Hello,

We run a chain of garden centres and want a garden swing with one seat for private lawns. Families ask for one that children don't outgrow in two summers. We expect to sell 2,000 a year.

The rider is one child of 3 to 12 years, up to 50 kg, and some will swing as high as they possibly can. The swing must not tip or creep across the lawn when they do. It is sold as a toy under EN 71, so the seat must also carry a proof load of 2,000 N without anything breaking. Seen from the front, we want 300 mm of free air on each side of the seat, up to 60 degrees of swing each way.

An adult should be able to change the seat's height by at least 100 mm without tools, with never less than 350 mm under it. The seat comes off by hand for the winter; the rest stays outside all year. Seats hit heads, so no outer edge of the seat may have a radius under 5 mm.

The plots we advise are 2.7 m in the direction of swing and 2.4 m across, and the swing must stand inside that, with open lawn in front and behind. Two adults put it together at home, so the whole swing should weigh no more than 45 kg. Our carrier takes nothing longer than 2.5 m. If it needs fixing to the ground, buyers can cast concrete footings level with the turf, and we stock M10 wedge anchors for them.

We can pay about 150 euros a set ex works. At our numbers that leaves little for tooling.

Kind regards,
Purchasing, outdoor play

---

**What a child in full swing does to the frame**

A 50 kg rider weighs 490 N. Let go with the ropes level, the pull at the bottom is three times that: 1,470 N, or 736 N a rope. The horizontal pull peaks at 45 degrees, at 3 × 490 × cos 45 × sin 45 = 736 N, with as much downward. The proof load of 2,000 N puts 1,000 N on each rope. These two cases, one sideways and repeated, one straight down, size nearly everything.

I want two A-frames and a short beam. Upright frames with a long beam would have nothing but stiff corners against sway along the beam. If each frame leans outward, the wider feet leave the corners only about half of that bending. A lean of 20 degrees would bring the width to 2.48 m with ground fixings, over the plot's 2.4 m, so I take 15. Each leg spreads 30 degrees fore or aft; 35 would make the swing 2.85 m deep against 2.7 m.

The carrier sets the height. With these slopes a 2.2 m swing needs legs of about 2.55 m, which won't ship. At 1,950 mm over the corners the legs are about 2.25 m long overall. The beam is 1,100 mm long. With 900 mm the seat would have less than 300 mm of air beside it at 60 degrees.

**Why it can't stand loose**

At 60 degrees in a full swing the ropes pull 736 N: 637 N sideways and 368 N down. The pivot is 1.82 m up, so 1,157 Nm tries to tip the frame. The down pull and a 40 kg swing hold it with (368 + 392) × 1.18 = 897 Nm. Even feet at the plot's full 2.7 m would give only 1,026 Nm. So it has to be bolted down, and each leg gets a steel angle with a 12 mm hole for the M10 anchor. The angle is screwed to the leg's outer side, across the grain and clear of the turf. The legs lean away above the hole, so the buyer drills the footing through it with the swing standing.

**Timber, and steel only where the angles are**

The frame has some 13.5 m of members. Steel tube of 48 × 2 mm would weigh 31 kg and need coating in lengths of 2.2 m. Pine weighs about the same and needs a saw, drilling jigs, pressure treatment and drying. At 150 euros a set I choose pine.

The legs are 70 mm square. Legs of 90 mm would add 28 litres of wood, about 14 kg, and break the 45 kg limit. The beam is 89 mm square. At proof load it bends with 1,000 N × 265 mm; through the section weakened by the hanger's holes that is 3.0 MPa, against 24 for graded pine. Its width is for the hangers, whose second hole would come within 4.5 mm of the face of a 70 mm beam. A 35 × 90 mm brace ties each pair of legs about 480 mm above the ground. Children will climb there: a 50 kg child standing on its middle would put 23 MPa on a brace 45 mm high, against 24, and puts 7 MPa on this one. Its screws stand on the middle of the legs, 40 mm from its ends.

Cutting compound joints in the wood would leave the buyer to get two angles right at once. I put the angles into a welded steel corner instead: a sleeve round the beam's end with two sockets under it. Castings would need patterns; tube and sheet need none. The sleeve is stock square tube, 95.25 × 2 mm, sawn and drilled. The sockets are punched from 2.28 mm sheet and folded. The corner is MIG welded in a jig, then powder coated.

Treated pine swells, so there is 2.25 mm of play round the beam and 2 mm round a leg. A closed tube could hold a leg against one wall only. The socket is therefore a lipped channel, open toward the other leg, so that its coach screws can draw the cheeks in on the wood.

**The hanger**

In full swing each eye is pulled 368 N sideways, 37.5 mm below its shoulder: 13.8 Nm. On a shank as thick as the eye's 9.5 mm that would be 163 MPa, reversed at every swing. The shank is therefore 12 mm thick, which halves it to 81; the eye stays thinner, to fit the snap hook. A bent rod welded at its neck would have the weld just there, and such a weld stands about 50 MPa. So eye, shoulder and shank are one S355 forging. A 40 mm plate spreads the shoulder's pressure on the pine, and a tab on it, standing in a second hole, keeps the eye in line with the beam. A nylon lining moulded into the eye takes the wear and runs dry.

Below it hang bought parts: a snap hook rated at 250 kg, for taking the seat off by hand, and a welded ring.

**Rope and seat height**

The rope is 10 mm polypropylene. It rises from the seat through a figure-eight of hardened wire, turns through the ring and comes back to end on the figure-eight. With the seat empty, rope feeds through by hand; under load the tight bends grip. A knot would be cheaper, but an adult would have to retie it equally on both sides. The loops are closed by polypropylene joints, injection moulded round the doubled rope.

Nothing in this would keep an adult from setting the seat under 350 mm. So a stop of the same plastic, 18 mm thick, is moulded round the strand that runs up to the ring. Lowering the seat by 95 mm draws 190 mm of that strand down through the figure-eight, and there the stop catches, with the seat at 400 mm.

**The seat**

An open, ribbed injection moulding would have thin rib edges underneath, against the 5 mm rule, and a dearer tool. Solid polyethylene of this outline would weigh over 2.5 kg. I choose a hollow HDPE shell, extrusion blow moulded: 399 × 165 mm, 40 mm thick in the middle, with a nominal 3 mm wall. Two grooves underneath fuse with the top wall and act as webs between the rope pockets. Each rope goes down one hole and up another 100 mm away, so its inverted V keeps the seat from tipping. The 4 mm blow hole in one end would have a sharp rim, so it is welded shut and smoothed; a sealed seat needs no drains.

**Order of assembly**

The factory welds and coats the corners, welds the plates to the eye bolts, moulds in the linings, hangs the hooks, seals the seats, threads the ropes and moulds on their joints and stops. At home the hangers go up through the beam and are nutted on top. The corners slide on and are screwed, then the legs. Two adults raise the frame and screw on the braces and ground angles. The footings are drilled and bolted, and the seat is clipped in and levelled.

**Check against the brief**

- Plot: met, 2,367 mm deep and 2,126 mm over the ground angles.
- Longest piece: met, about 2.25 m against 2.5 m.
- Mass: met with dry pine, about 40 kg; 63 litres at 0.5 kg per litre is 31.5 kg, and the rest about 8.4 kg. Pine still damp from treatment, at 0.6 kg per litre, would bring the set to about 46 kg, so the pine is dried again before packing, and a treated set must be weighed.
- Air beside the seat: met, about 385 mm at 60 degrees. At 90 degrees it falls to about 190 mm, beside the sleeves.
- Tipping and creeping: met only when bolted down. Nobody may swing before that. The lifting side pulls on its two anchors with (1,157 - 897) / 2.27, about 115 N; the size of footing that holds this and the peak of 736 N sideways must be worked out.
- Proof load: to be tested. The beam has ample margin, and so have the hooks, at 2,450 N against 1,000 N. In the seat I expect small spots at the rope holes to reach yield; if it cracks there, the wall must be thicker.
- Height setting: met with the seat empty, about 40 mm up and 95 mm down from 495 mm, which is 135 mm of range against 100 mm. The stops at 400 mm leave 50 mm for the rope to stretch under a rider. The grip, the stretch and the stops' hold on the rope are to be tested; if the seat sinks under 350 mm, the stops must catch sooner.
- Seat off by hand: met, by opening two sprung snap hooks.
- Room for riders of 3 to 12 years: not shown. The seat has about 270 mm between its raised ends, to be compared with a 12-year-old's hips and widened if too narrow.
- Seat edges: met, 5 mm or more, 11 mm along the sides, with the blow hole welded shut and smoothed. The weld's tightness and the sealed seat's swelling in the sun are to be tested.
- Weather and EN 71: to be tested. The hangers are zinc flake coated, since the thread has little room for a thicker coat, and need a look each season.
- Price: not costed. Sawn pine, stock tube, folded sheet and a blow mould serve it; the forging dies and the small injection moulds work against it. Parts and tools must be quoted at 2,000 sets a year before release.

The weak spots, which stay open:

- If a hanger's nut works loose, the shank's root bends at every swing. At 81 MPa it has twice the fatigue margin of a 9.5 mm shank, but a child would fall if it broke, so nuts are retightened each season. The shank's life with a loose nut, notch included, must be worked out before release, and the shank thickened if that is too short.
- A worn lining is renewed together with its eye bolt. How long its 3 mm lasts is to be tested.
- The socket screws must pull the cheeks across 1 mm of air, which I estimate at 1.7 kN. Whether their threads keep that hold in damp pine must be calculated; if not, they must be longer.
- The blown wall may thin locally, so the first seats must be cut open and measured, and more plastic blown where they are thin.

design.py (build123d, millimetres) builds the pieces and their assembly, and ends with product, the parts list, where each made piece names the folder of its shop programs. Its other words: bodies: what moves as one, the first standing still; joins: how the copies of a body hold; joints: a tree, each at 0 in the pose drawn; holds_by: the pair that keeps a setting, or hand, or load; stops: copies that meet at the end of a range; order: each copy with the way it comes from, and how far; show: about six seconds of the product at work; stands: false if it is held, hung or bolted down; mounted: what a wall, door or bench holds; slack: loose by nature, but captive; in_place: wound, tied or threaded where it sits; carries: the load of its use; yearly: how many are made in a year; spec: the ratings, loads, sizes and flows of such a product; turn: leaves its place by turning; aside: pushed off its place meanwhile.

FILE: design.py
"""Garden swing: two pine A-frames, welded steel corners, a blow-moulded seat on two ropes."""
from math import acos, atan, cos, degrees, radians, sin, tan

from build123d import *


# Frame
HEIGHT = 1950
LEAN, SPREAD = 15, 30  # each A-frame leans out along the beam; each leg spreads fore or aft
BEAM, BEAM_L = 89, 1100  # planed 1 under its nominal size, so that it enters the sleeves when swollen
LEG = 70
BRACE_T, BRACE_H, BRACE_L = 35, 90, 1800  # so high that a child can stand on it
TIMBER_R, BRACE_R = 7, 3  # eased edges

# Corners
SLEEVE, SLEEVE_WALL, SLEEVE_R, SLEEVE_L = 95.25, 2, 4, 160  # 3 3/4 inch square tube
SLEEVE_SCREW_X = 48  # two screws in the front wall, four diameters from the beam's end; the rear wall is plain
SHEET, BEND_R, LIP_R = 2.28, 2.5, 3  # 13 gauge
SOCKET, SOCKET_L, LIP = LEG + 2, 185, 12  # inside width, with room for coat and swelling; length; outside width of the return lips
SEAM = 38  # the socket's web meets the sleeve this far above its underside
SOCKET_SCREWS = {1: 150, -1: 90}  # cheek: distance from the web's top; staggered, so that the screws pass

# Ground anchors: an angle on each leg's outer side. With the swing standing, the owner drills through it into a concrete footing
ANCHOR_W, ANCHOR_T, ANCHOR_R, ANCHOR_BEND_R = 50, 4.76, 15, 5  # 3/16 inch strip
ANCHOR_H, ANCHOR_SCREWS = 130, (70, 110)  # up the frame's slope; the screws go in across the grain, clear of the turf
ANCHOR_L, ANCHOR_BOLT_X, ANCHOR_HOLE = 60, 38, 12  # out from the leg; the hole takes an M10 wedge anchor and is open to the sky

# Screws
COACH_D, COACH_L, COACH_SHANK, COACH_HOLE, COACH_PILOT = 8, 60, 24, 10, 5.5  # DIN 571
LEAD_L, DRILL_POINT = 21, 118  # the wood is opened so deep for the plain shank
WASHER_8, WIDE_WASHER = (8.4, 16, 1.6), (13, 37, 3)  # ISO 7089; ISO 7093 under the nuts
WOOD_D, WOOD_HOLE, WOOD_PILOT, WOOD_PILOT_L = 5, 5.5, 3.5, 35  # countersunk wood screws
BRACE_SCREW_L = 70
BRACE_SCREW_STEP = (-12, 20)  # along and across the brace, so that both screws stand on the leg's middle line

# Hangers
HANGER_X, HANGER_HOLE = 205, 13
ROD, SHANK_D, SHANK_L, THREAD_PITCH, THREAD_L = 9.525, 12, 110, 1.75, 25  # M12 shank; the eye is thinner, to fit the snap hook
THREAD_UNDER = 0.1  # the pitch diameter is cut so much under basic size, so that the nut runs on over the coat
ROOT_R, TIP_CHAMFER = 3, 1  # the shank's root is rounded against fatigue
NUT_AF, NUT_HEX, NUT_H = 19, 8, 12  # DIN 985
EYE_R, EYE_DROP = 15, 39  # the drop runs from the shoulder's face to the eye's lowest wire
SHOULDER_D, SHOULDER_RIM, SHOULDER_H, SHOULDER_R, NECK_R = 30, 4, 13, 1.5, 3  # a cone that blends into the eye
COLLAR, COLLAR_T, COLLAR_R, COLLAR_HOLE = 40, 3.42, 14, 18.5  # the eye's washer; its hole clears the shank's root
TAB_Y, TAB_W, TAB_H, TAB_R, TAB_HOLE = 25.5, 7, 16, 3.5, 10  # its tab stands in a second hole and keeps the eye in line with the beam
HOOK_WIRE, HOOK_L, HOOK_W, HOOK_EYE = 9, 90, 44, 13  # snap hook DIN 5299 C
GATE_AT, GATE_L, GATE_OPEN = 8, 40, 36
BUSH_D, BUSH_ARC = HOOK_EYE - 0.5, 270  # across its back; degrees round the eye, up both sides to the shoulder
BUSH_RISE, BUSH_LIP = 1.5, 1  # its round back lies above the wire's middle, which leaves 3 to wear; its lips reach below it
RING_WIRE, RING_BORE = 6, 40

# Ropes; drops are measured from the ring's lower wire
ROPE, STRAND, LAY = 10, 6, 36
EIGHT_WIRE, EIGHT_R, EIGHT_TURN, EIGHT_DROP = 5.5, 13, 318, 800
NIP = (ROPE + EIGHT_WIRE) / 2  # radius of the rope round the adjuster's wire
ROUND_TURN_STEP = 60  # degrees that the rope's round turn advances along the lower eye
JOINT_L, JOINT_WALL, JOINT_WEB = 48, 2, 3.5
RIBS, RIB_PITCH, RIB_H, RIB_W = 5, 9.5, 1.5, 3
JOINT_DROPS = (710, 965)
JOINTS = [Pos(0, -NIP, -JOINT_DROPS[0]), Pos(0, 0, -JOINT_DROPS[1])]
STOP_D, STOP_L, STOP_R, STOP_DROP = 18, 30, 2, 598  # too thick for the figure-eight; meets it when 190 of rope has run down through it and the seat is 95 lower
STOP = Pos(0, 2 * NIP, -STOP_DROP)  # on the strand that runs up to the ring

# Seat
SEAT_Z, SEAT_W, SEAT_EDGE_R = 495, 165, 11
SEAT_WALL = 3
SEAT_T, SEAT_H = 40, 103  # thickness in the middle, height of the raised ends
SEAT_CORNERS = [(172, 27, 75), (216.5, SEAT_H, 23), (148, SEAT_H, 24), (133, 59, 32)]  # x, z, radius: chin, nose, shoulder, hollow
SEAT_PARTING_R, SEAT_CROWN_R = 310, 600  # the crowned sides give the draft
ROPE_X, ROPE_Y = 176, 50
ROPE_HOLE, THROAT_Z, HOLE_DRAFT, MOUTH_R = 13, 88, 3, 5  # moulded sleeves from wall to wall
POCKET_X, POCKET_W, POCKET_Z = 166, 120, 69  # inner wall, width, roof
POCKET_R, RIM_R, POCKET_DRAFT = 8, 6, 5
GUSSET_PITCH, GUSSET_R, GUSSET_H, GUSSET_TILT, GUSSET_L, GUSSET_BLEND = 30, 10, 3, 15, 56, 3  # three ribs behind the rope run out down the pocket's wall
TACK_Y, TACK_T, TACK_R, TACK_FLANK, TACK_SWEEP, BEAD_R = 28, 4, 5, 22, 26, 1.2  # two grooves underneath fuse with the top wall
RUN_OUT_R, RUN_OUT = 65, 90  # radius and degrees; the grooves fade out into the pockets, so that their flanks carry the load to the pockets' walls
BLOW_HOLE = 4  # for the blow pin, in one nose; welded shut and smoothed, so the finished seat has none

# Worked out
cos_l, sin_l, tan_l = (f(radians(LEAN)) for f in (cos, sin, tan))
cos_s, sin_s, tan_s = (f(radians(SPREAD)) for f in (cos, sin, tan))
PLAY = (SLEEVE - BEAM) / 2 - SLEEVE_WALL  # the beam lies on the sleeve's floor and is screwed against its front wall
SLEEVE_Z = HEIGHT - SLEEVE / 2
BEAM_Z = SLEEVE_Z - PLAY
CORNER_X = (BEAM_L - SLEEVE_L) / 2
SEAM_Z = HEIGHT - SLEEVE + SEAM
HEAD = SEAM / cos_l * cos_s - SLEEVE_R * (sin_s + cos_s - 1)  # from the web's top to the leg's head
LEG_L = SEAM_Z / (cos_l * cos_s) - LEG / 2 * tan_s - HEAD
LIP_TOP = ((SOCKET + SHEET) * cos_s - SLEEVE / 2) / sin_s  # where the lips of two sockets meet
HEAD_MITRE, FOOT_MITRE = degrees(atan(tan_l * cos_s)), degrees(atan(tan_l / cos_s))
BRACE_DROP = (BRACE_L - SLEEVE) / 2 / tan_s
BRACE_SCREWS = [(end * (BRACE_L / 2 - LEG / 2 / cos_s) + k * BRACE_SCREW_STEP[0], k * end * BRACE_SCREW_STEP[1]) for end in (1, -1) for k in (1, -1)]
ANCHOR_SETBACK = (ANCHOR_BEND_R + ANCHOR_T) * tan(radians(90 - LEAN) / 2)
COLLAR_Z = BEAM_Z - BEAM / 2 - COLLAR_T
EYE_Z = COLLAR_Z - EYE_DROP
PIVOT_Z = EYE_Z + BUSH_RISE
EYE_AXIS = Axis((0, 0, EYE_R), (0, 1, 0))
HOOK_SMALL_R, HOOK_LARGE_R = (HOOK_EYE + HOOK_WIRE) / 2, (HOOK_W - HOOK_WIRE) / 2
HOOK_SPAN = HOOK_L - HOOK_WIRE - HOOK_SMALL_R - HOOK_LARGE_R
HOOK_TAPER = 90 - degrees(acos((HOOK_LARGE_R - HOOK_SMALL_R) / HOOK_SPAN))
GATE_PLACE = Rot(-HOOK_TAPER, 0, 0) * Pos(0, -HOOK_SMALL_R, -GATE_AT)  # at the rivet: y into the hook, z up its side
HOOK_DROP = EYE_R - BUSH_RISE + (HOOK_EYE - BUSH_D) / 2
RING_R = (RING_BORE + RING_WIRE) / 2
RING_DROP = HOOK_DROP + HOOK_SPAN + HOOK_LARGE_R - (HOOK_WIRE + RING_WIRE) / 2  # to the ring's upper wire
HANG = Vector(HANGER_X - ROPE_X, 0, EYE_Z + EYE_R - (SEAT_Z + POCKET_Z - ROPE / 2))
ROPE_TILT, SEAT_DROP = degrees(atan(HANG.X / HANG.Z)), HANG.length - RING_DROP - 2 * RING_R
DISH_R = (SEAT_CORNERS[-1][0] ** 2 / (SEAT_CORNERS[-1][1] - SEAT_T) + SEAT_CORNERS[-1][1] - SEAT_T) / 2
ENDS, SIDES = (0, 180), (1, -1)
ANCHOR_SEATS = [Rot(0, 90 - LEAN, 0) * Pos(-up, 0) for up in ANCHOR_SCREWS]
UP, DOWN = ((Align.CENTER, Align.CENTER, end) for end in (Align.MIN, Align.MAX))


def frame_place(end):
    """An A-frame's plane: x outward, z up its slope. end: 0 or 180."""
    return Pos(0, PLAY) * Rot(0, 0, end) * Pos(CORNER_X - SEAM * tan_l, 0, SEAM_Z) * Rot(0, -LEAN, 0)


def socket_place(end, hand):
    """The top of a socket's web: y outward, z up the leg. hand: 1 or -1."""
    return frame_place(end) * Rot(0, 0, 90 - 90 * hand) * Pos(0, SLEEVE / 2, 0) * Rot(SPREAD, 0, 0)


def leg_place(end, hand):
    return socket_place(end, hand) * Pos(0, -LEG / 2, -HEAD)


def brace_place(end):
    return frame_place(end) * Pos((LEG + BRACE_T) / 2, 0, -BRACE_DROP) * Rot(0, 0, -90)


def brace_pilots(hand):
    """Where the brace screws enter a leg's outer face, in the leg's own coordinates."""
    to_leg = leg_place(0, hand).inverse() * brace_place(0)
    return [(to_leg * Pos(x, -BRACE_T / 2, z)).position for x, z in BRACE_SCREWS if x * hand < 0]


def anchor_place(end, hand):
    """On the floor at a leg's outer face, with its screws either side of the leg's middle; x outward."""
    middle = leg_place(0, hand) * Pos(hand * LEG / 2, 0, sum(ANCHOR_SCREWS) / 2 / cos_s - LEG_L - LEG / 2 * tan_l / cos_s)
    x, y, z = middle.position
    return Pos(0, PLAY) * Rot(0, 0, end) * Pos(x + z * tan_l, y - PLAY)


def leg_coach_screws(hand):
    """Where the socket's and the anchor's screws enter a leg, in its own coordinates."""
    to_leg = leg_place(0, hand).inverse() * anchor_place(0, hand)
    return [Vector(cheek * LEG / 2, 0, HEAD - drop) for cheek, drop in SOCKET_SCREWS.items()] + [(to_leg * seat).position for seat in ANCHOR_SEATS]


def hang_place(side, drop):
    """So far below an eye's middle, on the line in which hook, ring and rope hang."""
    return Pos(side * HANGER_X, 0, EYE_Z + EYE_R) * Rot(0, side * ROPE_TILT, 0) * Pos(0, 0, -drop)


def gate_place(side):
    return hang_place(side, HOOK_DROP) * GATE_PLACE


def rope_place(side):
    """The ring's lower wire, z up the rope."""
    return hang_place(side, RING_DROP + 2 * RING_R)


def coach_bore():
    """A lead hole for the screw's plain shank and a pilot for its thread, along -z."""
    lead, pilot = COACH_D / 2, COACH_PILOT / 2
    step = LEAD_L + (lead - pilot) / tan(radians(DRILL_POINT / 2))
    with BuildPart() as bore:
        with BuildSketch(Plane.XZ):
            Polygon((0, -COACH_L), (pilot, -COACH_L), (pilot, -step), (lead, -LEAD_L), (lead, 0), (0, 0), align=None)
        revolve()
    return bore.part


def make_beam():
    bore = coach_bore()
    with BuildPart() as beam:
        with BuildSketch(Plane.YZ):
            RectangleRounded(BEAM, BEAM, TIMBER_R)
        extrude(amount=BEAM_L / 2, both=True)
        with GridLocations(2 * HANGER_X, 0, 2, 1):
            Hole(HANGER_HOLE / 2)
            with Locations((0, TAB_Y, -BEAM / 2)):
                Cylinder(TAB_HOLE / 2, TAB_H + 2, align=UP, mode=Mode.SUBTRACT)
        with Locations(Plane.XZ.offset(BEAM / 2)), GridLocations(2 * CORNER_X, 0, 2, 1), GridLocations(2 * SLEEVE_SCREW_X, 0, 2, 1):
            add(bore, mode=Mode.SUBTRACT)
    return beam.part


def make_leg(hand):
    """The head bears along the sleeve's lower edge; the foot is cut level."""
    bore = coach_bore()
    with BuildPart() as leg:
        with BuildSketch(Plane.XY.offset(LEG)):
            RectangleRounded(LEG, LEG, TIMBER_R)
        extrude(amount=-LEG_L - 2 * LEG)
        split(bisect_by=Plane((0, 0, 0), z_dir=(hand * tan(radians(HEAD_MITRE)), 0, 1)), keep=Keep.BOTTOM)
        split(bisect_by=Plane((0, 0, -LEG_L), z_dir=(hand * tan(radians(FOOT_MITRE)), tan_s, 1)))
        with Locations(*[Plane(at, z_dir=(at.X, 0, 0)) for at in leg_coach_screws(hand)]):
            add(bore, mode=Mode.SUBTRACT)
        with Locations(*[Plane(at, z_dir=(hand, 0, 0)) for at in brace_pilots(hand)]):
            Hole(WOOD_PILOT / 2, WOOD_PILOT_L)
    return leg.part


def make_brace():
    with BuildPart() as brace:
        with BuildSketch(Plane.YZ):
            RectangleRounded(BRACE_T, BRACE_H, BRACE_R)
        extrude(amount=BRACE_L / 2 + BRACE_H, both=True)
        for end in (1, -1):
            split(bisect_by=Plane((end * BRACE_L / 2, 0, 0), z_dir=(end, 0, tan_s)), keep=Keep.BOTTOM)
        with Locations(*[Plane((x, BRACE_T / 2, z), z_dir=(0, 1, 0)) for x, z in BRACE_SCREWS]):
            CounterSinkHole(WOOD_HOLE / 2, WOOD_D, counter_sink_angle=90)
    return brace.part


def make_sleeve():
    with BuildPart() as sleeve:
        with BuildSketch(Plane.YZ):
            RectangleRounded(SLEEVE, SLEEVE, SLEEVE_R)
            offset(amount=-SLEEVE_WALL, mode=Mode.SUBTRACT)
        extrude(amount=SLEEVE_L / 2, both=True)
        with Locations(Plane.XZ.offset(SLEEVE / 2) * Pos(0, -PLAY)), GridLocations(2 * SLEEVE_SCREW_X, 0, 2, 1):
            Hole(COACH_HOLE / 2, 2 * SLEEVE_WALL)
    return sleeve.part


def cheek_top(outward):
    """(y, z) of a cheek's upper edge: down the sleeve's side, under its floor, down the mitre against the other socket."""
    floor = (SEAM + (SOCKET / 2 + SHEET if outward else -SOCKET / 2) * sin_l) / cos_l
    notch = [(-y * cos_s - floor * sin_s, y * sin_s - floor * cos_s) for y in (0, SLEEVE / 2)]
    return [(-BEND_R, -BEND_R / tan_s), *notch, (BEND_R - SOCKET, ((BEND_R - SOCKET) * cos_s + SLEEVE / 2) / sin_s)]


def make_socket(hand):
    """A lipped channel, open toward the other leg, so that the screws can draw its cheeks in on the wood."""
    with BuildPart() as socket:
        with BuildSketch(), Locations((0, -SOCKET / 2)):
            RectangleRounded(SOCKET + 2 * SHEET, SOCKET + 2 * SHEET, BEND_R + SHEET)
            RectangleRounded(SOCKET, SOCKET, BEND_R, mode=Mode.SUBTRACT)
            with Locations((0, -SOCKET / 2)):
                Rectangle(SOCKET + 2 * SHEET - 2 * LIP, SOCKET, mode=Mode.SUBTRACT)
        extrude(amount=-SOCKET_L)
        with GridLocations(SOCKET, 0, 2, 1):
            Box(2 * BEND_R, 2 * BEND_R, BEND_R / tan_s, align=DOWN, mode=Mode.SUBTRACT)
        for cheek, drop in SOCKET_SCREWS.items():
            top = cheek_top(cheek == hand)
            with BuildSketch(Plane.YZ) as notch:
                Polygon(*top, (BEND_R - SOCKET, -LIP_TOP), (-2 * SOCKET, -LIP_TOP), (-2 * SOCKET, 0), (-BEND_R, 0), align=None)
                fillet(notch.vertices().sort_by_distance(top[1])[0], SLEEVE_R)
            extrude(amount=SOCKET, dir=(cheek, 0, 0), mode=Mode.SUBTRACT)
            with Locations(Plane((cheek * SOCKET / 2, -LEG / 2, -drop), z_dir=(-cheek, 0, 0))):
                Hole(COACH_HOLE / 2, 2 * SHEET)
        fillet(socket.edges().filter_by(Axis.Y).filter_by(lambda e: e.length < 2 * SHEET).group_by(Axis.Z)[0].sort_by_distance((0, -SOCKET, -SOCKET_L))[:2], LIP_R)
    return socket.part


def make_anchor():
    """Takes the uplift and the thrust of swinging; the foot itself stands on the ground."""
    with BuildPart() as anchor:
        for place, length in ((Pos(), ANCHOR_L), (Rot(0, -90 - LEAN, 0) * Rot(180, 0, 0), ANCHOR_H)):
            with BuildSketch(place) as arm, Locations((ANCHOR_SETBACK, 0)):
                Rectangle(length - ANCHOR_SETBACK, ANCHOR_W, align=(Align.MIN, Align.CENTER))
                fillet(arm.vertices().group_by(Axis.X)[-1], ANCHOR_R)
            extrude(amount=ANCHOR_T)
        revolve(anchor.faces().filter_by(Axis.X).sort_by(Axis.X)[0], Axis((ANCHOR_SETBACK, 0, ANCHOR_BEND_R + ANCHOR_T), (0, 1, 0)), 90 - LEAN)
        with Locations(*ANCHOR_SEATS):
            Hole(COACH_HOLE / 2)
        with Locations((ANCHOR_BOLT_X, 0)):
            Hole(ANCHOR_HOLE / 2)
    return anchor.part


def wire(path, d):
    with BuildPart() as bent:
        with BuildSketch(Plane(path @ 0, z_dir=path % 0)):
            Circle(d / 2)
        sweep(path=path)
    return bent.part


def eye_bolt(*shank):
    """Eye and shoulder, under a shank whose outline runs from the shoulder's rim to the axis as (radius, z, corner radius)."""
    outline = [(0, EYE_DROP - SHOULDER_H, 0), (SHOULDER_D / 2, EYE_DROP - SHOULDER_RIM, SHOULDER_R), *shank]
    with BuildPart() as bolt:
        with BuildSketch(Plane.XZ) as half:
            Polygon(*[corner[:2] for corner in outline], align=None)
            for r, z, radius in outline:
                if radius:
                    fillet(half.vertices().sort_by_distance((r, z))[0], radius)
        stem = revolve()
        with Locations((0, 0, EYE_R)):
            eye = Torus(EYE_R, ROD / 2, rotation=(90, 0, -90))
        fillet(new_edges(stem, eye, combined=bolt.part), NECK_R)
    return bolt.part


def make_eye_bolt():
    """Origin: the eye's lowest wire. Closed eye, shoulder and shank are one forging, so that no weld carries the rope."""
    r, tip = SHANK_D / 2, EYE_DROP + SHANK_L
    return eye_bolt((SHOULDER_D / 2, EYE_DROP, 0), (r, EYE_DROP, ROOT_R), (r, tip - TIP_CHAMFER, 0), (r - TIP_CHAMFER, tip, 0), (0, tip, 0))


def eye_washer_outline(tip):
    """(x, y, corner radius) of the plate, with its tongue reaching to y = tip."""
    half = [(COLLAR / 2, -COLLAR / 2, COLLAR_R), (COLLAR / 2, COLLAR / 2, COLLAR_R), (TAB_W / 2, COLLAR / 2, COLLAR_T / 2), (TAB_W / 2, tip, 0)]
    return half + [(-x, y, r) for x, y, r in half[::-1]]


def make_eye_washer():
    """The hanger's collar: the nut draws it flat against the beam."""
    outline = eye_washer_outline(TAB_Y - TAB_R)
    with BuildPart() as washer:
        with BuildSketch() as plate:
            Polygon(*[corner[:2] for corner in outline], align=None)
            for x, y, radius in outline:
                if radius:
                    fillet(plate.vertices().sort_by_distance((x, y))[0], radius)
        extrude(amount=COLLAR_T)
        revolve(washer.faces().sort_by(Axis.Y)[-1], Axis((0, TAB_Y - TAB_R, COLLAR_T + TAB_R), (1, 0, 0)), 90)
        extrude(washer.faces().sort_by(Axis.Z)[-1], TAB_H - TAB_R)
        Hole(COLLAR_HOLE / 2)
    return washer.part


def make_bush():
    """A lining moulded into the eye and stopped by the shoulder at both ends; the snap hook rocks on its round back, sideways too."""
    with BuildSketch(Plane.YZ) as section:
        with Locations((0, BUSH_RISE)):
            Circle(BUSH_D / 2)
        Circle(ROD / 2, mode=Mode.SUBTRACT)
        split(bisect_by=Plane.XZ.offset(BUSH_LIP), keep=Keep.BOTTOM)
    with BuildPart() as bush:
        revolve(section.sketch.rotate(EYE_AXIS, -BUSH_ARC / 2), EYE_AXIS, BUSH_ARC)
    return bush.part


def make_snap_hook():
    """Origin: the middle of the small end. The gate's spring and the catch by which it shares the load lie inside the unit."""
    with BuildLine(Plane.YZ) as path:
        small = CenterArc((0, 0), HOOK_SMALL_R, HOOK_TAPER, 180 - 2 * HOOK_TAPER)
        large = CenterArc((0, -HOOK_SPAN), HOOK_LARGE_R, 180 - HOOK_TAPER, 180 + 2 * HOOK_TAPER)
        Line(small @ 1, large @ 0)
        Line(large @ 1, small @ 0)
    loop = wire(path.wire(), HOOK_WIRE)
    with BuildPart() as hook:
        add(loop)
        with Locations(GATE_PLACE * Pos(0, 0, 4.5)):
            Box(10, 10, GATE_L - 1, align=DOWN, mode=Mode.SUBTRACT)
            Box(10, 5, GATE_L + 5, align=(Align.CENTER, Align.MIN, Align.MAX), mode=Mode.SUBTRACT)
            Box(3, 5, 7, align=DOWN)
        with Locations(GATE_PLACE):
            Cylinder(1.25, HOOK_WIRE, rotation=(0, 90, 0))
    return hook.part


def make_gate():
    with BuildPart() as gate:
        with Locations((0, 0, 3)):
            Cylinder(HOOK_WIRE / 2, GATE_L + 3, align=DOWN)
            Box(3.2, 10, 8, align=DOWN, mode=Mode.SUBTRACT)
        chamfer(gate.faces().filter_by(Axis.Z).group_by(Axis.Z)[-1].edges().filter_by(GeomType.CIRCLE), 1)
        with Locations((0, 0, -GATE_L)):
            Box(10, 5, 6, align=(Align.CENTER, Align.MAX, Align.MIN), mode=Mode.SUBTRACT)
        with Locations(Plane.YZ):
            Hole(1.3)
    return gate.part


def make_ring():
    with BuildPart() as ring:
        Torus(RING_R, RING_WIRE / 2, rotation=(90, 0, 0))
    return ring.part


def make_figure_eight():
    """The height adjuster: a round turn on its lower eye and a weave round its waist lock the rope under load."""
    with BuildLine(Plane.XZ) as path:
        for way in (1, -1):
            JernArc((0, 0), (way, 0), EIGHT_R, EIGHT_TURN)
    return wire(path.wire(), EIGHT_WIRE)

def make_rope():
    """From the lower joint through the seat, woven through the figure-eight, over the ring and back to the figure-eight."""
    fork, hole = -JOINT_DROPS[1] - JOINT_L / 2 - 6, -SEAT_DROP + SEAT_H - POCKET_Z + ROPE
    throat, bed = -SEAT_DROP + THROAT_Z - POCKET_Z + ROPE / 2, ROPE_Y - (ROPE_HOLE - ROPE) / 2 + 0.05
    vee = [(NIP, fork), *[(bed + (z - throat) * tan(radians(HOLE_DRAFT)), z) for z in (hole, -SEAT_DROP)]]  # drawn against the inner side of each sleeve, and round its mouth
    eye = Pos(0, -NIP, -EIGHT_DROP - EIGHT_R)
    coil = [eye * Rot(0, -ROUND_TURN_STEP * max(a - 90, 0) / 270, 0) * Pos(0, 0, -EIGHT_R) * Rot(a, 0, 0) * Pos(0, NIP + 0.2) for a in range(0, 361, 30)]
    lead = [eye * Pos(0, 1.5 * NIP, -3 * EIGHT_R), *coil, eye * Pos(4, NIP, 3.5)]
    with BuildLine(Plane.YZ) as path:
        run = FilletPolyline((-NIP, JOINT_L / 2 + 3 - JOINT_DROPS[1]), *[(-y, z) for y, z in vee], *vee[::-1], (NIP, -EIGHT_DROP - 5 * EIGHT_R), radius=MOUTH_R + ROPE / 2)
        run = Spline(run @ 1, *[place.position for place in lead], (-NIP, -EIGHT_DROP - NIP), tangents=[Vector(0, 0, 1), Vector(0, -1, 0)])
        for radius, turn in ((NIP, -180), (3 * NIP, 90)):
            run = JernArc(run @ 1, run % 1, radius, turn)
        for to, radius in (((RING_WIRE + ROPE) / 2 - 2 * NIP, 2 * NIP), (2 * EIGHT_R - EIGHT_DROP, NIP)):
            run = Line(run @ 1, Vector(0, (run @ 1).Y, to))
            run = JernArc(run @ 1, run % 1, radius, 180)
        Line(run @ 1, (0, JOINT_L / 2 + 3 - JOINT_DROPS[0]))
    with BuildSketch() as strands:
        with PolarLocations((ROPE - STRAND) / 2 - 0.02, 3):
            Circle(STRAND / 2)
        fillet(strands.vertices().filter_by(lambda v: Vector(v).length < ROPE / 2 - 0.5), STRAND / 2)
    lengths = [Plane(edge @ 0, z_dir=edge % 0) * Solid.extrude_linear_with_rotation(strands.face(), (0, 0, 0), (0, 0, edge.length), 360 * edge.length / LAY)
               if edge.geom_type == GeomType.LINE and edge.length > 2 * LAY else wire(edge, ROPE) for edge in path.edges()]  # round in the tight bends
    with BuildPart() as rope:
        add(lengths)
        with Locations(*JOINTS), GridLocations(0, 2 * NIP, 1, 2):
            Cylinder(ROPE / 2, JOINT_L + 2)  # the joints' plastic keys into the lay; drawn round there
        with Locations(STOP):
            Cylinder(ROPE / 2, STOP_L + 2)  # and in the stop
    return rope.part


def make_rope_joint():
    """Two tubes moulded round the doubled rope, tied by a web and ribs; ends and ribs have draft."""
    r = ROPE / 2 + JOINT_WALL
    with BuildSketch(Plane.XZ) as ribs, GridLocations(0, RIB_PITCH, 1, RIBS):
        Trapezoid(RIB_W, r + RIB_H, 88, rotation=-90, align=(Align.CENTER, Align.MIN))
    with BuildSketch(Plane.XZ) as tube:
        Trapezoid(JOINT_L, r, 88, rotation=-90, align=(Align.CENTER, Align.MIN))
        add(ribs.sketch_local)
    with BuildPart() as joint:
        extrude(ribs.sketch, NIP, both=True)
        mirror(about=Plane.YZ)
        Box(JOINT_WEB, 2 * NIP, JOINT_L - 1)
        for y in (NIP, -NIP):
            revolve(Pos(0, y) * tube.sketch, Axis((0, y, 0), (0, 0, 1)))
        with GridLocations(0, 2 * NIP, 1, 2):
            Hole(ROPE / 2)
    return joint.part


def make_rope_stop():
    """A collar moulded round the rope; it catches on the figure-eight and ends the seat's way down."""
    with BuildPart() as stop:
        with BuildSketch(Plane.XZ) as half:
            Trapezoid(STOP_L, STOP_D / 2, 88, rotation=-90, align=(Align.CENTER, Align.MIN))
            fillet(half.vertices().group_by(Axis.X)[-1], STOP_R)
        revolve()
        Hole(ROPE / 2)
    return stop.part


def seat_outline():
    with BuildSketch(Plane.XZ) as side:
        with BuildLine():
            corners = [(x, z) for x, z, _ in SEAT_CORNERS]
            mirrored = [(-x, z) for x, z in corners]
            ThreePointArc(mirrored[0], (0, 0), corners[0])
            ThreePointArc(mirrored[-1], (0, SEAT_T), corners[-1])
            Polyline(corners)
            Polyline(mirrored)
        make_face()
        for x, z, radius in SEAT_CORNERS:
            fillet([v for v in side.vertices() if abs(abs(v.X) - x) + abs(v.Y - z) < 0.01], radius)
    return side.sketch


NOSE_X, NOSE_Z = seat_outline().bounding_box().max.X, SEAT_H - SEAT_CORNERS[1][2]  # where the blow pin enters


def seat_body(inset=0):
    """The seat's outside, or with inset its hollow."""
    outline = seat_outline()
    with BuildPart() as body:
        extrude(offset(outline, -inset, mode=Mode.PRIVATE) if inset else outline, SEAT_W, both=True)
        with BuildSketch(Plane.YZ, mode=Mode.PRIVATE) as crown:
            with Locations((SEAT_W / 2 - SEAT_CROWN_R, SEAT_T / 2)):
                Circle(SEAT_CROWN_R - inset)
            with Locations((SEAT_CROWN_R - SEAT_W / 2, SEAT_T / 2)):
                Circle(SEAT_CROWN_R - inset, mode=Mode.INTERSECT)
            Rectangle(2 * SEAT_W, 2 * SEAT_H, mode=Mode.INTERSECT)
        revolve(crown.sketch, Axis((0, 0, SEAT_T / 2 + SEAT_PARTING_R), (0, 1, 0)), mode=Mode.INTERSECT)
        fillet(body.faces().filter_by(lambda f: abs(f.center().Y) > SEAT_W / 3).edges().filter_by(lambda e: abs(e.center().Y) > SEAT_W / 3), SEAT_EDGE_R - inset)
    return body.part


def rope_pocket(grow=0):
    """The recess under each raised end in which the rope crosses."""
    with BuildPart() as pocket:
        with BuildSketch(Plane.XY.offset(POCKET_Z + grow)), Locations((POCKET_X + POCKET_W / 2, 0)):
            Rectangle(POCKET_W + 2 * grow, POCKET_W + 2 * grow)
        extrude(amount=-SEAT_H, taper=-POCKET_DRAFT)
        fillet(pocket.edges().filter_by(lambda e: e.center().Z > 0), POCKET_R + grow)
        mirror(about=Plane.YZ)
    return pocket.part


def tack_grooves(grow=0):
    """Vee grooves that follow the dish and prop the top wall, and run on from pocket to pocket."""
    flank, dish = radians(TACK_FLANK), Axis((0, 0, SEAT_T + DISH_R), (0, 1, 0))
    apex = SEAT_T - TACK_T - TACK_R + (TACK_R + grow) / sin(flank)
    with BuildSketch(Plane.YZ) as vee:
        Polygon((0, apex), *[(side * (apex + RIM_R) * tan(flank), -RIM_R) for side in SIDES], align=None)
        fillet(vee.vertices().sort_by(Axis.Y)[-1], TACK_R + grow)
    end = revolve(vee.sketch, Axis((0, 0, SEAT_T - TACK_T - RUN_OUT_R), (0, 1, 0)), RUN_OUT).rotate(dish, -TACK_SWEEP / 2)
    with BuildPart() as groove:
        revolve(vee.sketch.rotate(dish, -TACK_SWEEP / 2), dish, TACK_SWEEP)
        add([end, end.rotate(Axis.Z, 180)])
    return Part() + [Pos(0, side * TACK_Y) * groove.part for side in SIDES]


def rope_holes(grow=0):
    r, h = ROPE_HOLE / 2 + grow, SEAT_H - THROAT_Z + RIM_R
    with BuildPart() as holes, Locations((0, 0, THROAT_Z)), GridLocations(2 * ROPE_X, 2 * ROPE_Y, 2, 2):
        for flip in (0, 180):
            with Locations(Rot(flip, 0, 0)):
                Cone(r, r + h * tan(radians(HOLE_DRAFT)), h, align=UP)
    return holes.part


def sink(solid, cutter, radius, fused_above=SEAT_H):
    """A recess with a rounded rim; where it meets the top wall, the two fuse with a bead."""
    with BuildPart() as cut:
        add(solid)
        add(cutter, mode=Mode.SUBTRACT)
        rims = edges_to_wires(new_edges(solid, cutter, combined=cut.part))
        if fused := rims.filter_by(lambda rim: rim.bounding_box().min.Z > fused_above):
            fillet(fused.edges(), BEAD_R)
        fillet((rims - fused).edges(), radius)
    return cut.part


def seat_solid(inset=0):
    """The mould's cavity, or with inset the air inside the seat."""
    solid = sink(seat_body(inset), rope_pocket(inset), RIM_R - inset)
    solid = sink(solid, rope_holes(inset), MOUTH_R - inset)
    with BuildPart() as ribs, PolarLocations(POCKET_X + GUSSET_H - GUSSET_R, 2), Locations((0, 0, POCKET_Z - POCKET_R)), GridLocations(0, GUSSET_PITCH, 1, 3):
        Cylinder(GUSSET_R - inset, GUSSET_L, rotation=(0, GUSSET_TILT, 180))
    with BuildPart() as ribbed:
        add(solid)
        add(ribs.part)
        fillet(new_edges(solid, ribs.part, combined=ribbed.part), GUSSET_BLEND + inset)
    return sink(ribbed.part, tack_grooves(inset), RIM_R - inset, SEAT_T / 2)


def make_seat():
    """A hollow shell, blown through one nose and sealed there."""
    outside, hollow = seat_solid(), seat_solid(SEAT_WALL)
    with BuildPart() as seat:
        add(outside)
        add(hollow, mode=Mode.SUBTRACT)
    return seat.part


def make_coach_screw():
    with BuildPart() as screw:
        with BuildSketch():
            RegularPolygon(13 / 2, 6, major_radius=False)
        extrude(amount=5.5)
        with BuildSketch(Plane.XZ):
            Polygon((0, -COACH_L), (0.5, -COACH_L), (COACH_D / 2, COACH_D - COACH_L), (COACH_D / 2, 0), (0, 0), align=None)
        revolve()
    return screw.part


def make_brace_screw():
    r, length = WOOD_D / 2, BRACE_SCREW_L
    with BuildPart() as screw:
        with BuildSketch(Plane.XZ):
            Polygon((0, -length), (0.25, -length), (r, 6 - length), (r, -r), (2 * r, 0), (0, 0), align=None)
        revolve()
    return screw.part


def make_washer(bore, outside, thickness):
    with BuildPart() as washer:
        Cylinder(outside / 2, thickness, align=UP)
        Hole(bore / 2)
    return washer.part


def make_lock_nut():
    with BuildPart() as nut:
        with BuildSketch():
            RegularPolygon(NUT_AF / 2, 6, major_radius=False)
        extrude(amount=NUT_HEX)
        Cylinder(NUT_AF / 2 - 0.25, NUT_H, align=UP)
        Hole(SHANK_D / 2)
    return nut.part


if __name__ == "__main__":
    beam, brace, sleeve, seat, anchor = make_beam(), make_brace(), make_sleeve(), make_seat(), make_anchor()
    leg_a, leg_b, socket_a, socket_b = make_leg(1), make_leg(-1), make_socket(1), make_socket(-1)
    eye_bolt, bush, hook, gate = make_eye_bolt(), make_bush(), make_snap_hook(), make_gate()
    ring, eight, rope, joint, stop = make_ring(), make_figure_eight(), make_rope(), make_rope_joint(), make_rope_stop()
    coach_screw, brace_screw, nut = make_coach_screw(), make_brace_screw(), make_lock_nut()
    washer, eye_washer, wide_washer = make_washer(*WASHER_8), make_eye_washer(), make_washer(*WIDE_WASHER)
    screw_seats = [
        *[Pos(side * CORNER_X + x, PLAY - SLEEVE / 2, BEAM_Z) * Rot(90, 0, 0) for side in SIDES for x in (-SLEEVE_SCREW_X, SLEEVE_SCREW_X)],
        *[socket_place(end, hand) * Pos(0, -LEG / 2, -drop) * Rot(0, cheek * 90, 0) * Pos(0, 0, SOCKET / 2 + SHEET) for end in ENDS for hand in SIDES for cheek, drop in SOCKET_SCREWS.items()],
        *[anchor_place(end, hand) * place * Pos(0, 0, ANCHOR_T) for end in ENDS for hand in SIDES for place in ANCHOR_SEATS],
    ]
    assembly = Compound(children=[
        Pos(0, 0, BEAM_Z) * beam,  # Beam-1
        *[Pos(side * CORNER_X, PLAY, SLEEVE_Z) * sleeve for side in SIDES],  # Sleeve
        *[socket_place(end, 1) * socket_a for end in ENDS],  # Socket A
        *[socket_place(end, -1) * socket_b for end in ENDS],  # Socket B
        *[leg_place(end, 1) * leg_a for end in ENDS],  # Leg A
        *[leg_place(end, -1) * leg_b for end in ENDS],  # Leg B
        *[brace_place(end) * brace for end in ENDS],  # Brace
        *[anchor_place(end, hand) * anchor for end in ENDS for hand in SIDES],  # Anchor
        *[place * washer for place in screw_seats],  # Washer
        *[place * Pos(0, 0, WASHER_8[2]) * coach_screw for place in screw_seats],  # Coach screw
        *[brace_place(end) * Pos(x, BRACE_T / 2, z) * Rot(-90, 0, 0) * brace_screw for end in ENDS for x, z in BRACE_SCREWS],  # Brace screw
        *[Pos(side * HANGER_X, 0, EYE_Z) * eye_bolt for side in SIDES],  # Eye bolt
        *[Pos(side * HANGER_X, 0, EYE_Z) * bush for side in SIDES],  # Bush
        *[Pos(side * HANGER_X, 0, COLLAR_Z) * eye_washer for side in SIDES],  # Eye washer
        *[Pos(side * HANGER_X, 0, BEAM_Z + BEAM / 2) * wide_washer for side in SIDES],  # Wide washer
        *[Pos(side * HANGER_X, 0, BEAM_Z + BEAM / 2 + WIDE_WASHER[2]) * nut for side in SIDES],  # Lock nut
        *[hang_place(side, HOOK_DROP) * hook for side in SIDES],  # Snap hook
        *[gate_place(side) * gate for side in SIDES],  # Gate
        *[rope_place(side) * Pos(0, 0, RING_R) * ring for side in SIDES],  # Ring
        *[rope_place(side) * rope for side in SIDES],  # Rope
        *[rope_place(side) * Pos(0, -NIP, -EIGHT_DROP) * eight for side in SIDES],  # Figure eight
        *[rope_place(side) * place * joint for side in SIDES for place in JOINTS],  # Rope joint
        *[rope_place(side) * STOP * stop for side in SIDES],  # Rope stop
        Pos(0, 0, SEAT_Z) * seat,  # Seat-1
    ])


def copies(name, first, last=None):
    return [f"{name}-{n}" for n in range(first, (last or first) + 1)]


def way(place, *direction):
    """A direction of that place, in the product's frame."""
    return list((place * Pos(*direction)).position - place.position)


def made(name, material, finish):
    return {"folder": name.lower().replace(" ", "_"), "material": material, "finish": finish}


def screwed(number, direction):
    return [{"put": [f"{name}-{number}"], "from": direction, "travel": COACH_L + 10} for name in ("Washer", "Coach screw")]


GREEN, ZINC, STAINLESS, STEEL = "#0f5a44 paint", "zinc steel", "stainless steel", "mild steel S235"
MADE = {
    **dict.fromkeys(["Beam", "Leg A", "Leg B", "Brace"], ("pine", "pine")),
    **dict.fromkeys(["Sleeve", "Socket A", "Socket B"], (STEEL, GREEN)),
    **dict.fromkeys(["Anchor", "Eye washer"], (STEEL, ZINC)),
    "Eye bolt": ("structural steel S355", ZINC),
    "Figure eight": ("bolt steel 23MnB4", ZINC),
    "Bush": ("PA6", "black plastic"),
    "Rope joint": ("PP", "black plastic"),
    "Rope stop": ("PP", "black plastic"),
    "Seat": ("HDPE", "#d8191e plastic"),
}
SNAP_HOOK = {"bought": f"snap hook DIN 5299 C {HOOK_WIRE} x {HOOK_L} with sprung gate, working load 250 kg", "material": "steel", "finish": ZINC}
LEGS = [(f"{letter}-{n}", socket_place(end, hand)) for n, end in enumerate(ENDS, 1) for letter, hand in zip("AB", SIDES)]
OUTER_SIDES = [way(frame_place(end), 1, 0, 0) for end in ENDS for hand in SIDES]

product = {
    "name": "Garden swing",
    "yearly": 2000,
    "pieces": {
        **{name: made(name, *how) for name, how in MADE.items()},
        "Snap hook": SNAP_HOOK,
        "Gate": SNAP_HOOK,
        "Ring": {"bought": f"welded round ring {RING_WIRE} x {RING_BORE}, galvanised", "material": "steel", "finish": ZINC},
        "Rope": {"bought": f"three-strand polypropylene rope {ROPE} mm", "material": "PP", "finish": "#c9a07c plastic", "grams": 110},
        "Coach screw": {"bought": f"DIN 571 coach screw {COACH_D}x{COACH_L} A2", "material": "stainless steel 304", "finish": STAINLESS,
                        "threads": [{"male": True, "d": COACH_D, "pitch": -3.6, "from": [0, 0, -COACH_SHANK], "to": [0, 0, -COACH_L]}]},
        "Brace screw": {"bought": f"WOOD {WOOD_D}x{BRACE_SCREW_L}", "finish": STAINLESS},
        "Washer": {"bought": "ISO7089 M8", "finish": STAINLESS},
        "Wide washer": {"bought": "large washer ISO 7093 13 x 37 x 3", "material": "steel", "finish": ZINC},
        "Lock nut": {"bought": "nylon-insert lock nut DIN 985 M12, zinc plated", "material": "steel", "finish": ZINC,
                     "threads": [{"male": False, "d": SHANK_D, "pitch": THREAD_PITCH, "from": [0, 0, 0], "to": [0, 0, NUT_HEX]}]},
    },
    "bodies": {
        "frame": ["Beam-1"],
        "swing": ["Seat-1", *copies("Rope joint", 1, 4), *[f"{name}-{n}" for name in ("Snap hook", "Ring", "Rope", "Rope stop", "Figure eight") for n in (1, 2)]],
        "gate 1": ["Gate-1"],
        "gate 2": ["Gate-2"],
    },
    "joins": [
        *[[f"Socket {leg}", f"Sleeve-{leg[-1]}", "weld"] for leg, _ in LEGS],  # MIG fillets
        *[[f"Socket A-{n}", f"Socket B-{n}", "weld"] for n in (1, 2)],
        *[[f"Eye washer-{n}", f"Eye bolt-{n}", "weld"] for n in (1, 2)],  # a 2.5 MIG fillet round the shoulder's rim; it only keeps the eye from turning
        *[[f"Bush-{n}", f"Eye bolt-{n}", "overmould"] for n in (1, 2)],
        *[[f"Rope joint-{k}", f"Rope-{(k + 1) // 2}", "overmould"] for k in (1, 2, 3, 4)],
        *[[f"Rope stop-{n}", f"Rope-{n}", "overmould"] for n in (1, 2)],
        *[[f"Ring-{n}", f"Snap hook-{n}", "linked"] for n in (1, 2)],
        *[[f"Rope-{n}", held, "linked"] for n in (1, 2) for held in (f"Ring-{n}", "Seat-1")],  # the figure-eights are captive in the ropes' turns
    ],
    "joints": [
        # No end stop: the seat swings clear to 90 degrees each way, where the ropes go slack.
        {"name": "swing", "type": "hinge", "on": "frame", "moves": "swing", "at": [0, 0, PIVOT_Z], "axis": [1, 0, 0], "slack": True},
        *[{"name": f"gate {n}", "type": "hinge", "on": "swing", "moves": f"gate {n}", "at": list(gate_place(side).position),
           "axis": way(gate_place(side), 1, 0, 0), "range": [0, GATE_OPEN], "holds_by": [f"Gate-{n}", f"Snap hook-{n}"]} for n, side in enumerate(SIDES, 1)],  # shut by the hook's own spring
    ],
    "stops": [{"joint": f"gate {n}", "at": at, "between": [f"Gate-{n}", f"Snap hook-{n}"]} for n in (1, 2) for at in (0, GATE_OPEN)],
    "order": [
        *[{"group": f"corner {n}", "steps": [{"put": [f"Sleeve-{n}"]}, *[{"put": [f"Socket {leg}"], "from": way(place, 0, 0, -1), "travel": 80} for leg, place in LEGS[2 * n - 2:2 * n]]]} for n in (1, 2)],
        *[{"group": f"hanger {n}", "steps": [
            {"put": [f"Snap hook-{n}", f"Gate-{n}"]},
            {"group": f"eye {n}", "steps": [{"put": [f"Eye bolt-{n}"]}, {"put": [f"Eye washer-{n}"], "from": [0, 0, 1], "travel": 120},
                                            {"put": [f"Bush-{n}"], "from": [0, 1, 0], "travel": 40}]},
            {"put": [f"@eye {n}"], "turn": {"at": [side * HANGER_X, 0, PIVOT_Z], "axis": [1, 0, 0], "angle": 90},
             "path": [[0, 0, -12], [0, -12, -12], [0, -40, 0]], "aside": {f"Gate-{n}": [0, 16.5, -17]}},
        ]} for n, side in enumerate(SIDES, 1)],
        {"group": "seat", "steps": [
            {"put": ["Seat-1"]},
            {"put": copies("Figure eight", 1, 2) + copies("Ring", 1, 2), "from": [0, 0, 1], "travel": 60},  # each is taken up as the rope is threaded
            {"put": copies("Rope", 1, 2), "in_place": "threaded"},
            {"put": copies("Rope joint", 1, 4) + copies("Rope stop", 1, 2), "from": [1, 0, 0], "travel": 20}]},
        {"put": ["Beam-1"]},
        {"put": ["@hanger 1"], "from": [0, 0, -1], "travel": 120},
        {"put": ["@hanger 2"], "from": [0, 0, -1], "travel": 120},
        {"put": copies("Wide washer", 1, 2), "from": [0, 0, 1], "travel": 30},
        {"put": copies("Lock nut", 1, 2), "from": [0, 0, 1], "travel": 30},
        *[{"put": [f"@corner {n}"], "from": [side, 0, 0], "travel": SLEEVE_L + 20} for n, side in enumerate(SIDES, 1)],
        *[step for number in (1, 2, 3, 4) for step in screwed(number, [0, -1, 0])],
        *[step for k, (leg, place) in enumerate(LEGS) for step in [
            {"put": [f"Leg {leg}"], "from": way(place, 0, 0, -1), "travel": SOCKET_L},
            *screwed(5 + 2 * k, way(place, 1, 0, 0)), *screwed(6 + 2 * k, way(place, -1, 0, 0))]],
        *[{"put": put, "from": way(frame_place(end), 1, 0, 0), "travel": 90} for n, end in enumerate(ENDS, 1) for put in ([f"Brace-{n}"], copies("Brace screw", 4 * n - 3, 4 * n))],
        *[step for k, side in enumerate(OUTER_SIDES) for step in [
            {"put": [f"Anchor-{k + 1}"], "from": side, "travel": 50}, *screwed(13 + 2 * k, side), *screwed(14 + 2 * k, side)]],
        {"put": ["@seat"], "turn": {"at": list(hang_place(1, RING_DROP).position), "axis": [1, 0, 0], "angle": -45},
         "path": [[0, -8.7, 7], [0, 0, 23], [0, -70, 0]], "aside": dict.fromkeys(copies("Gate", 1, 2), [0, 15.8, -8])},
    ],
    "show": [{"move": {"swing": angle}, "seconds": seconds} for angle, seconds in ((-45, 1), (45, 1.15), (-38, 1.15), (30, 1.15), (-18, 1.15), (0, 0.6))],
    "carries": [{"on": ["Seat-1"], "newtons": 2000, "at": [0, 0, SEAT_Z + SEAT_T]}],  # proof load
    "stands": False,
    "mounted": copies("Anchor", 1, 4),  # the footings and the four wedge anchors lie under the floor and are left out
    "spec": {"size": [None, 2300, HEIGHT],
             "loads": [{"on": bush, "newtons": 520, "way": [0, 1, -1]} for bush in copies("Bush", 1, 2)]},  # a rider of 50 kg in full swing, where the sideways pull is greatest
}
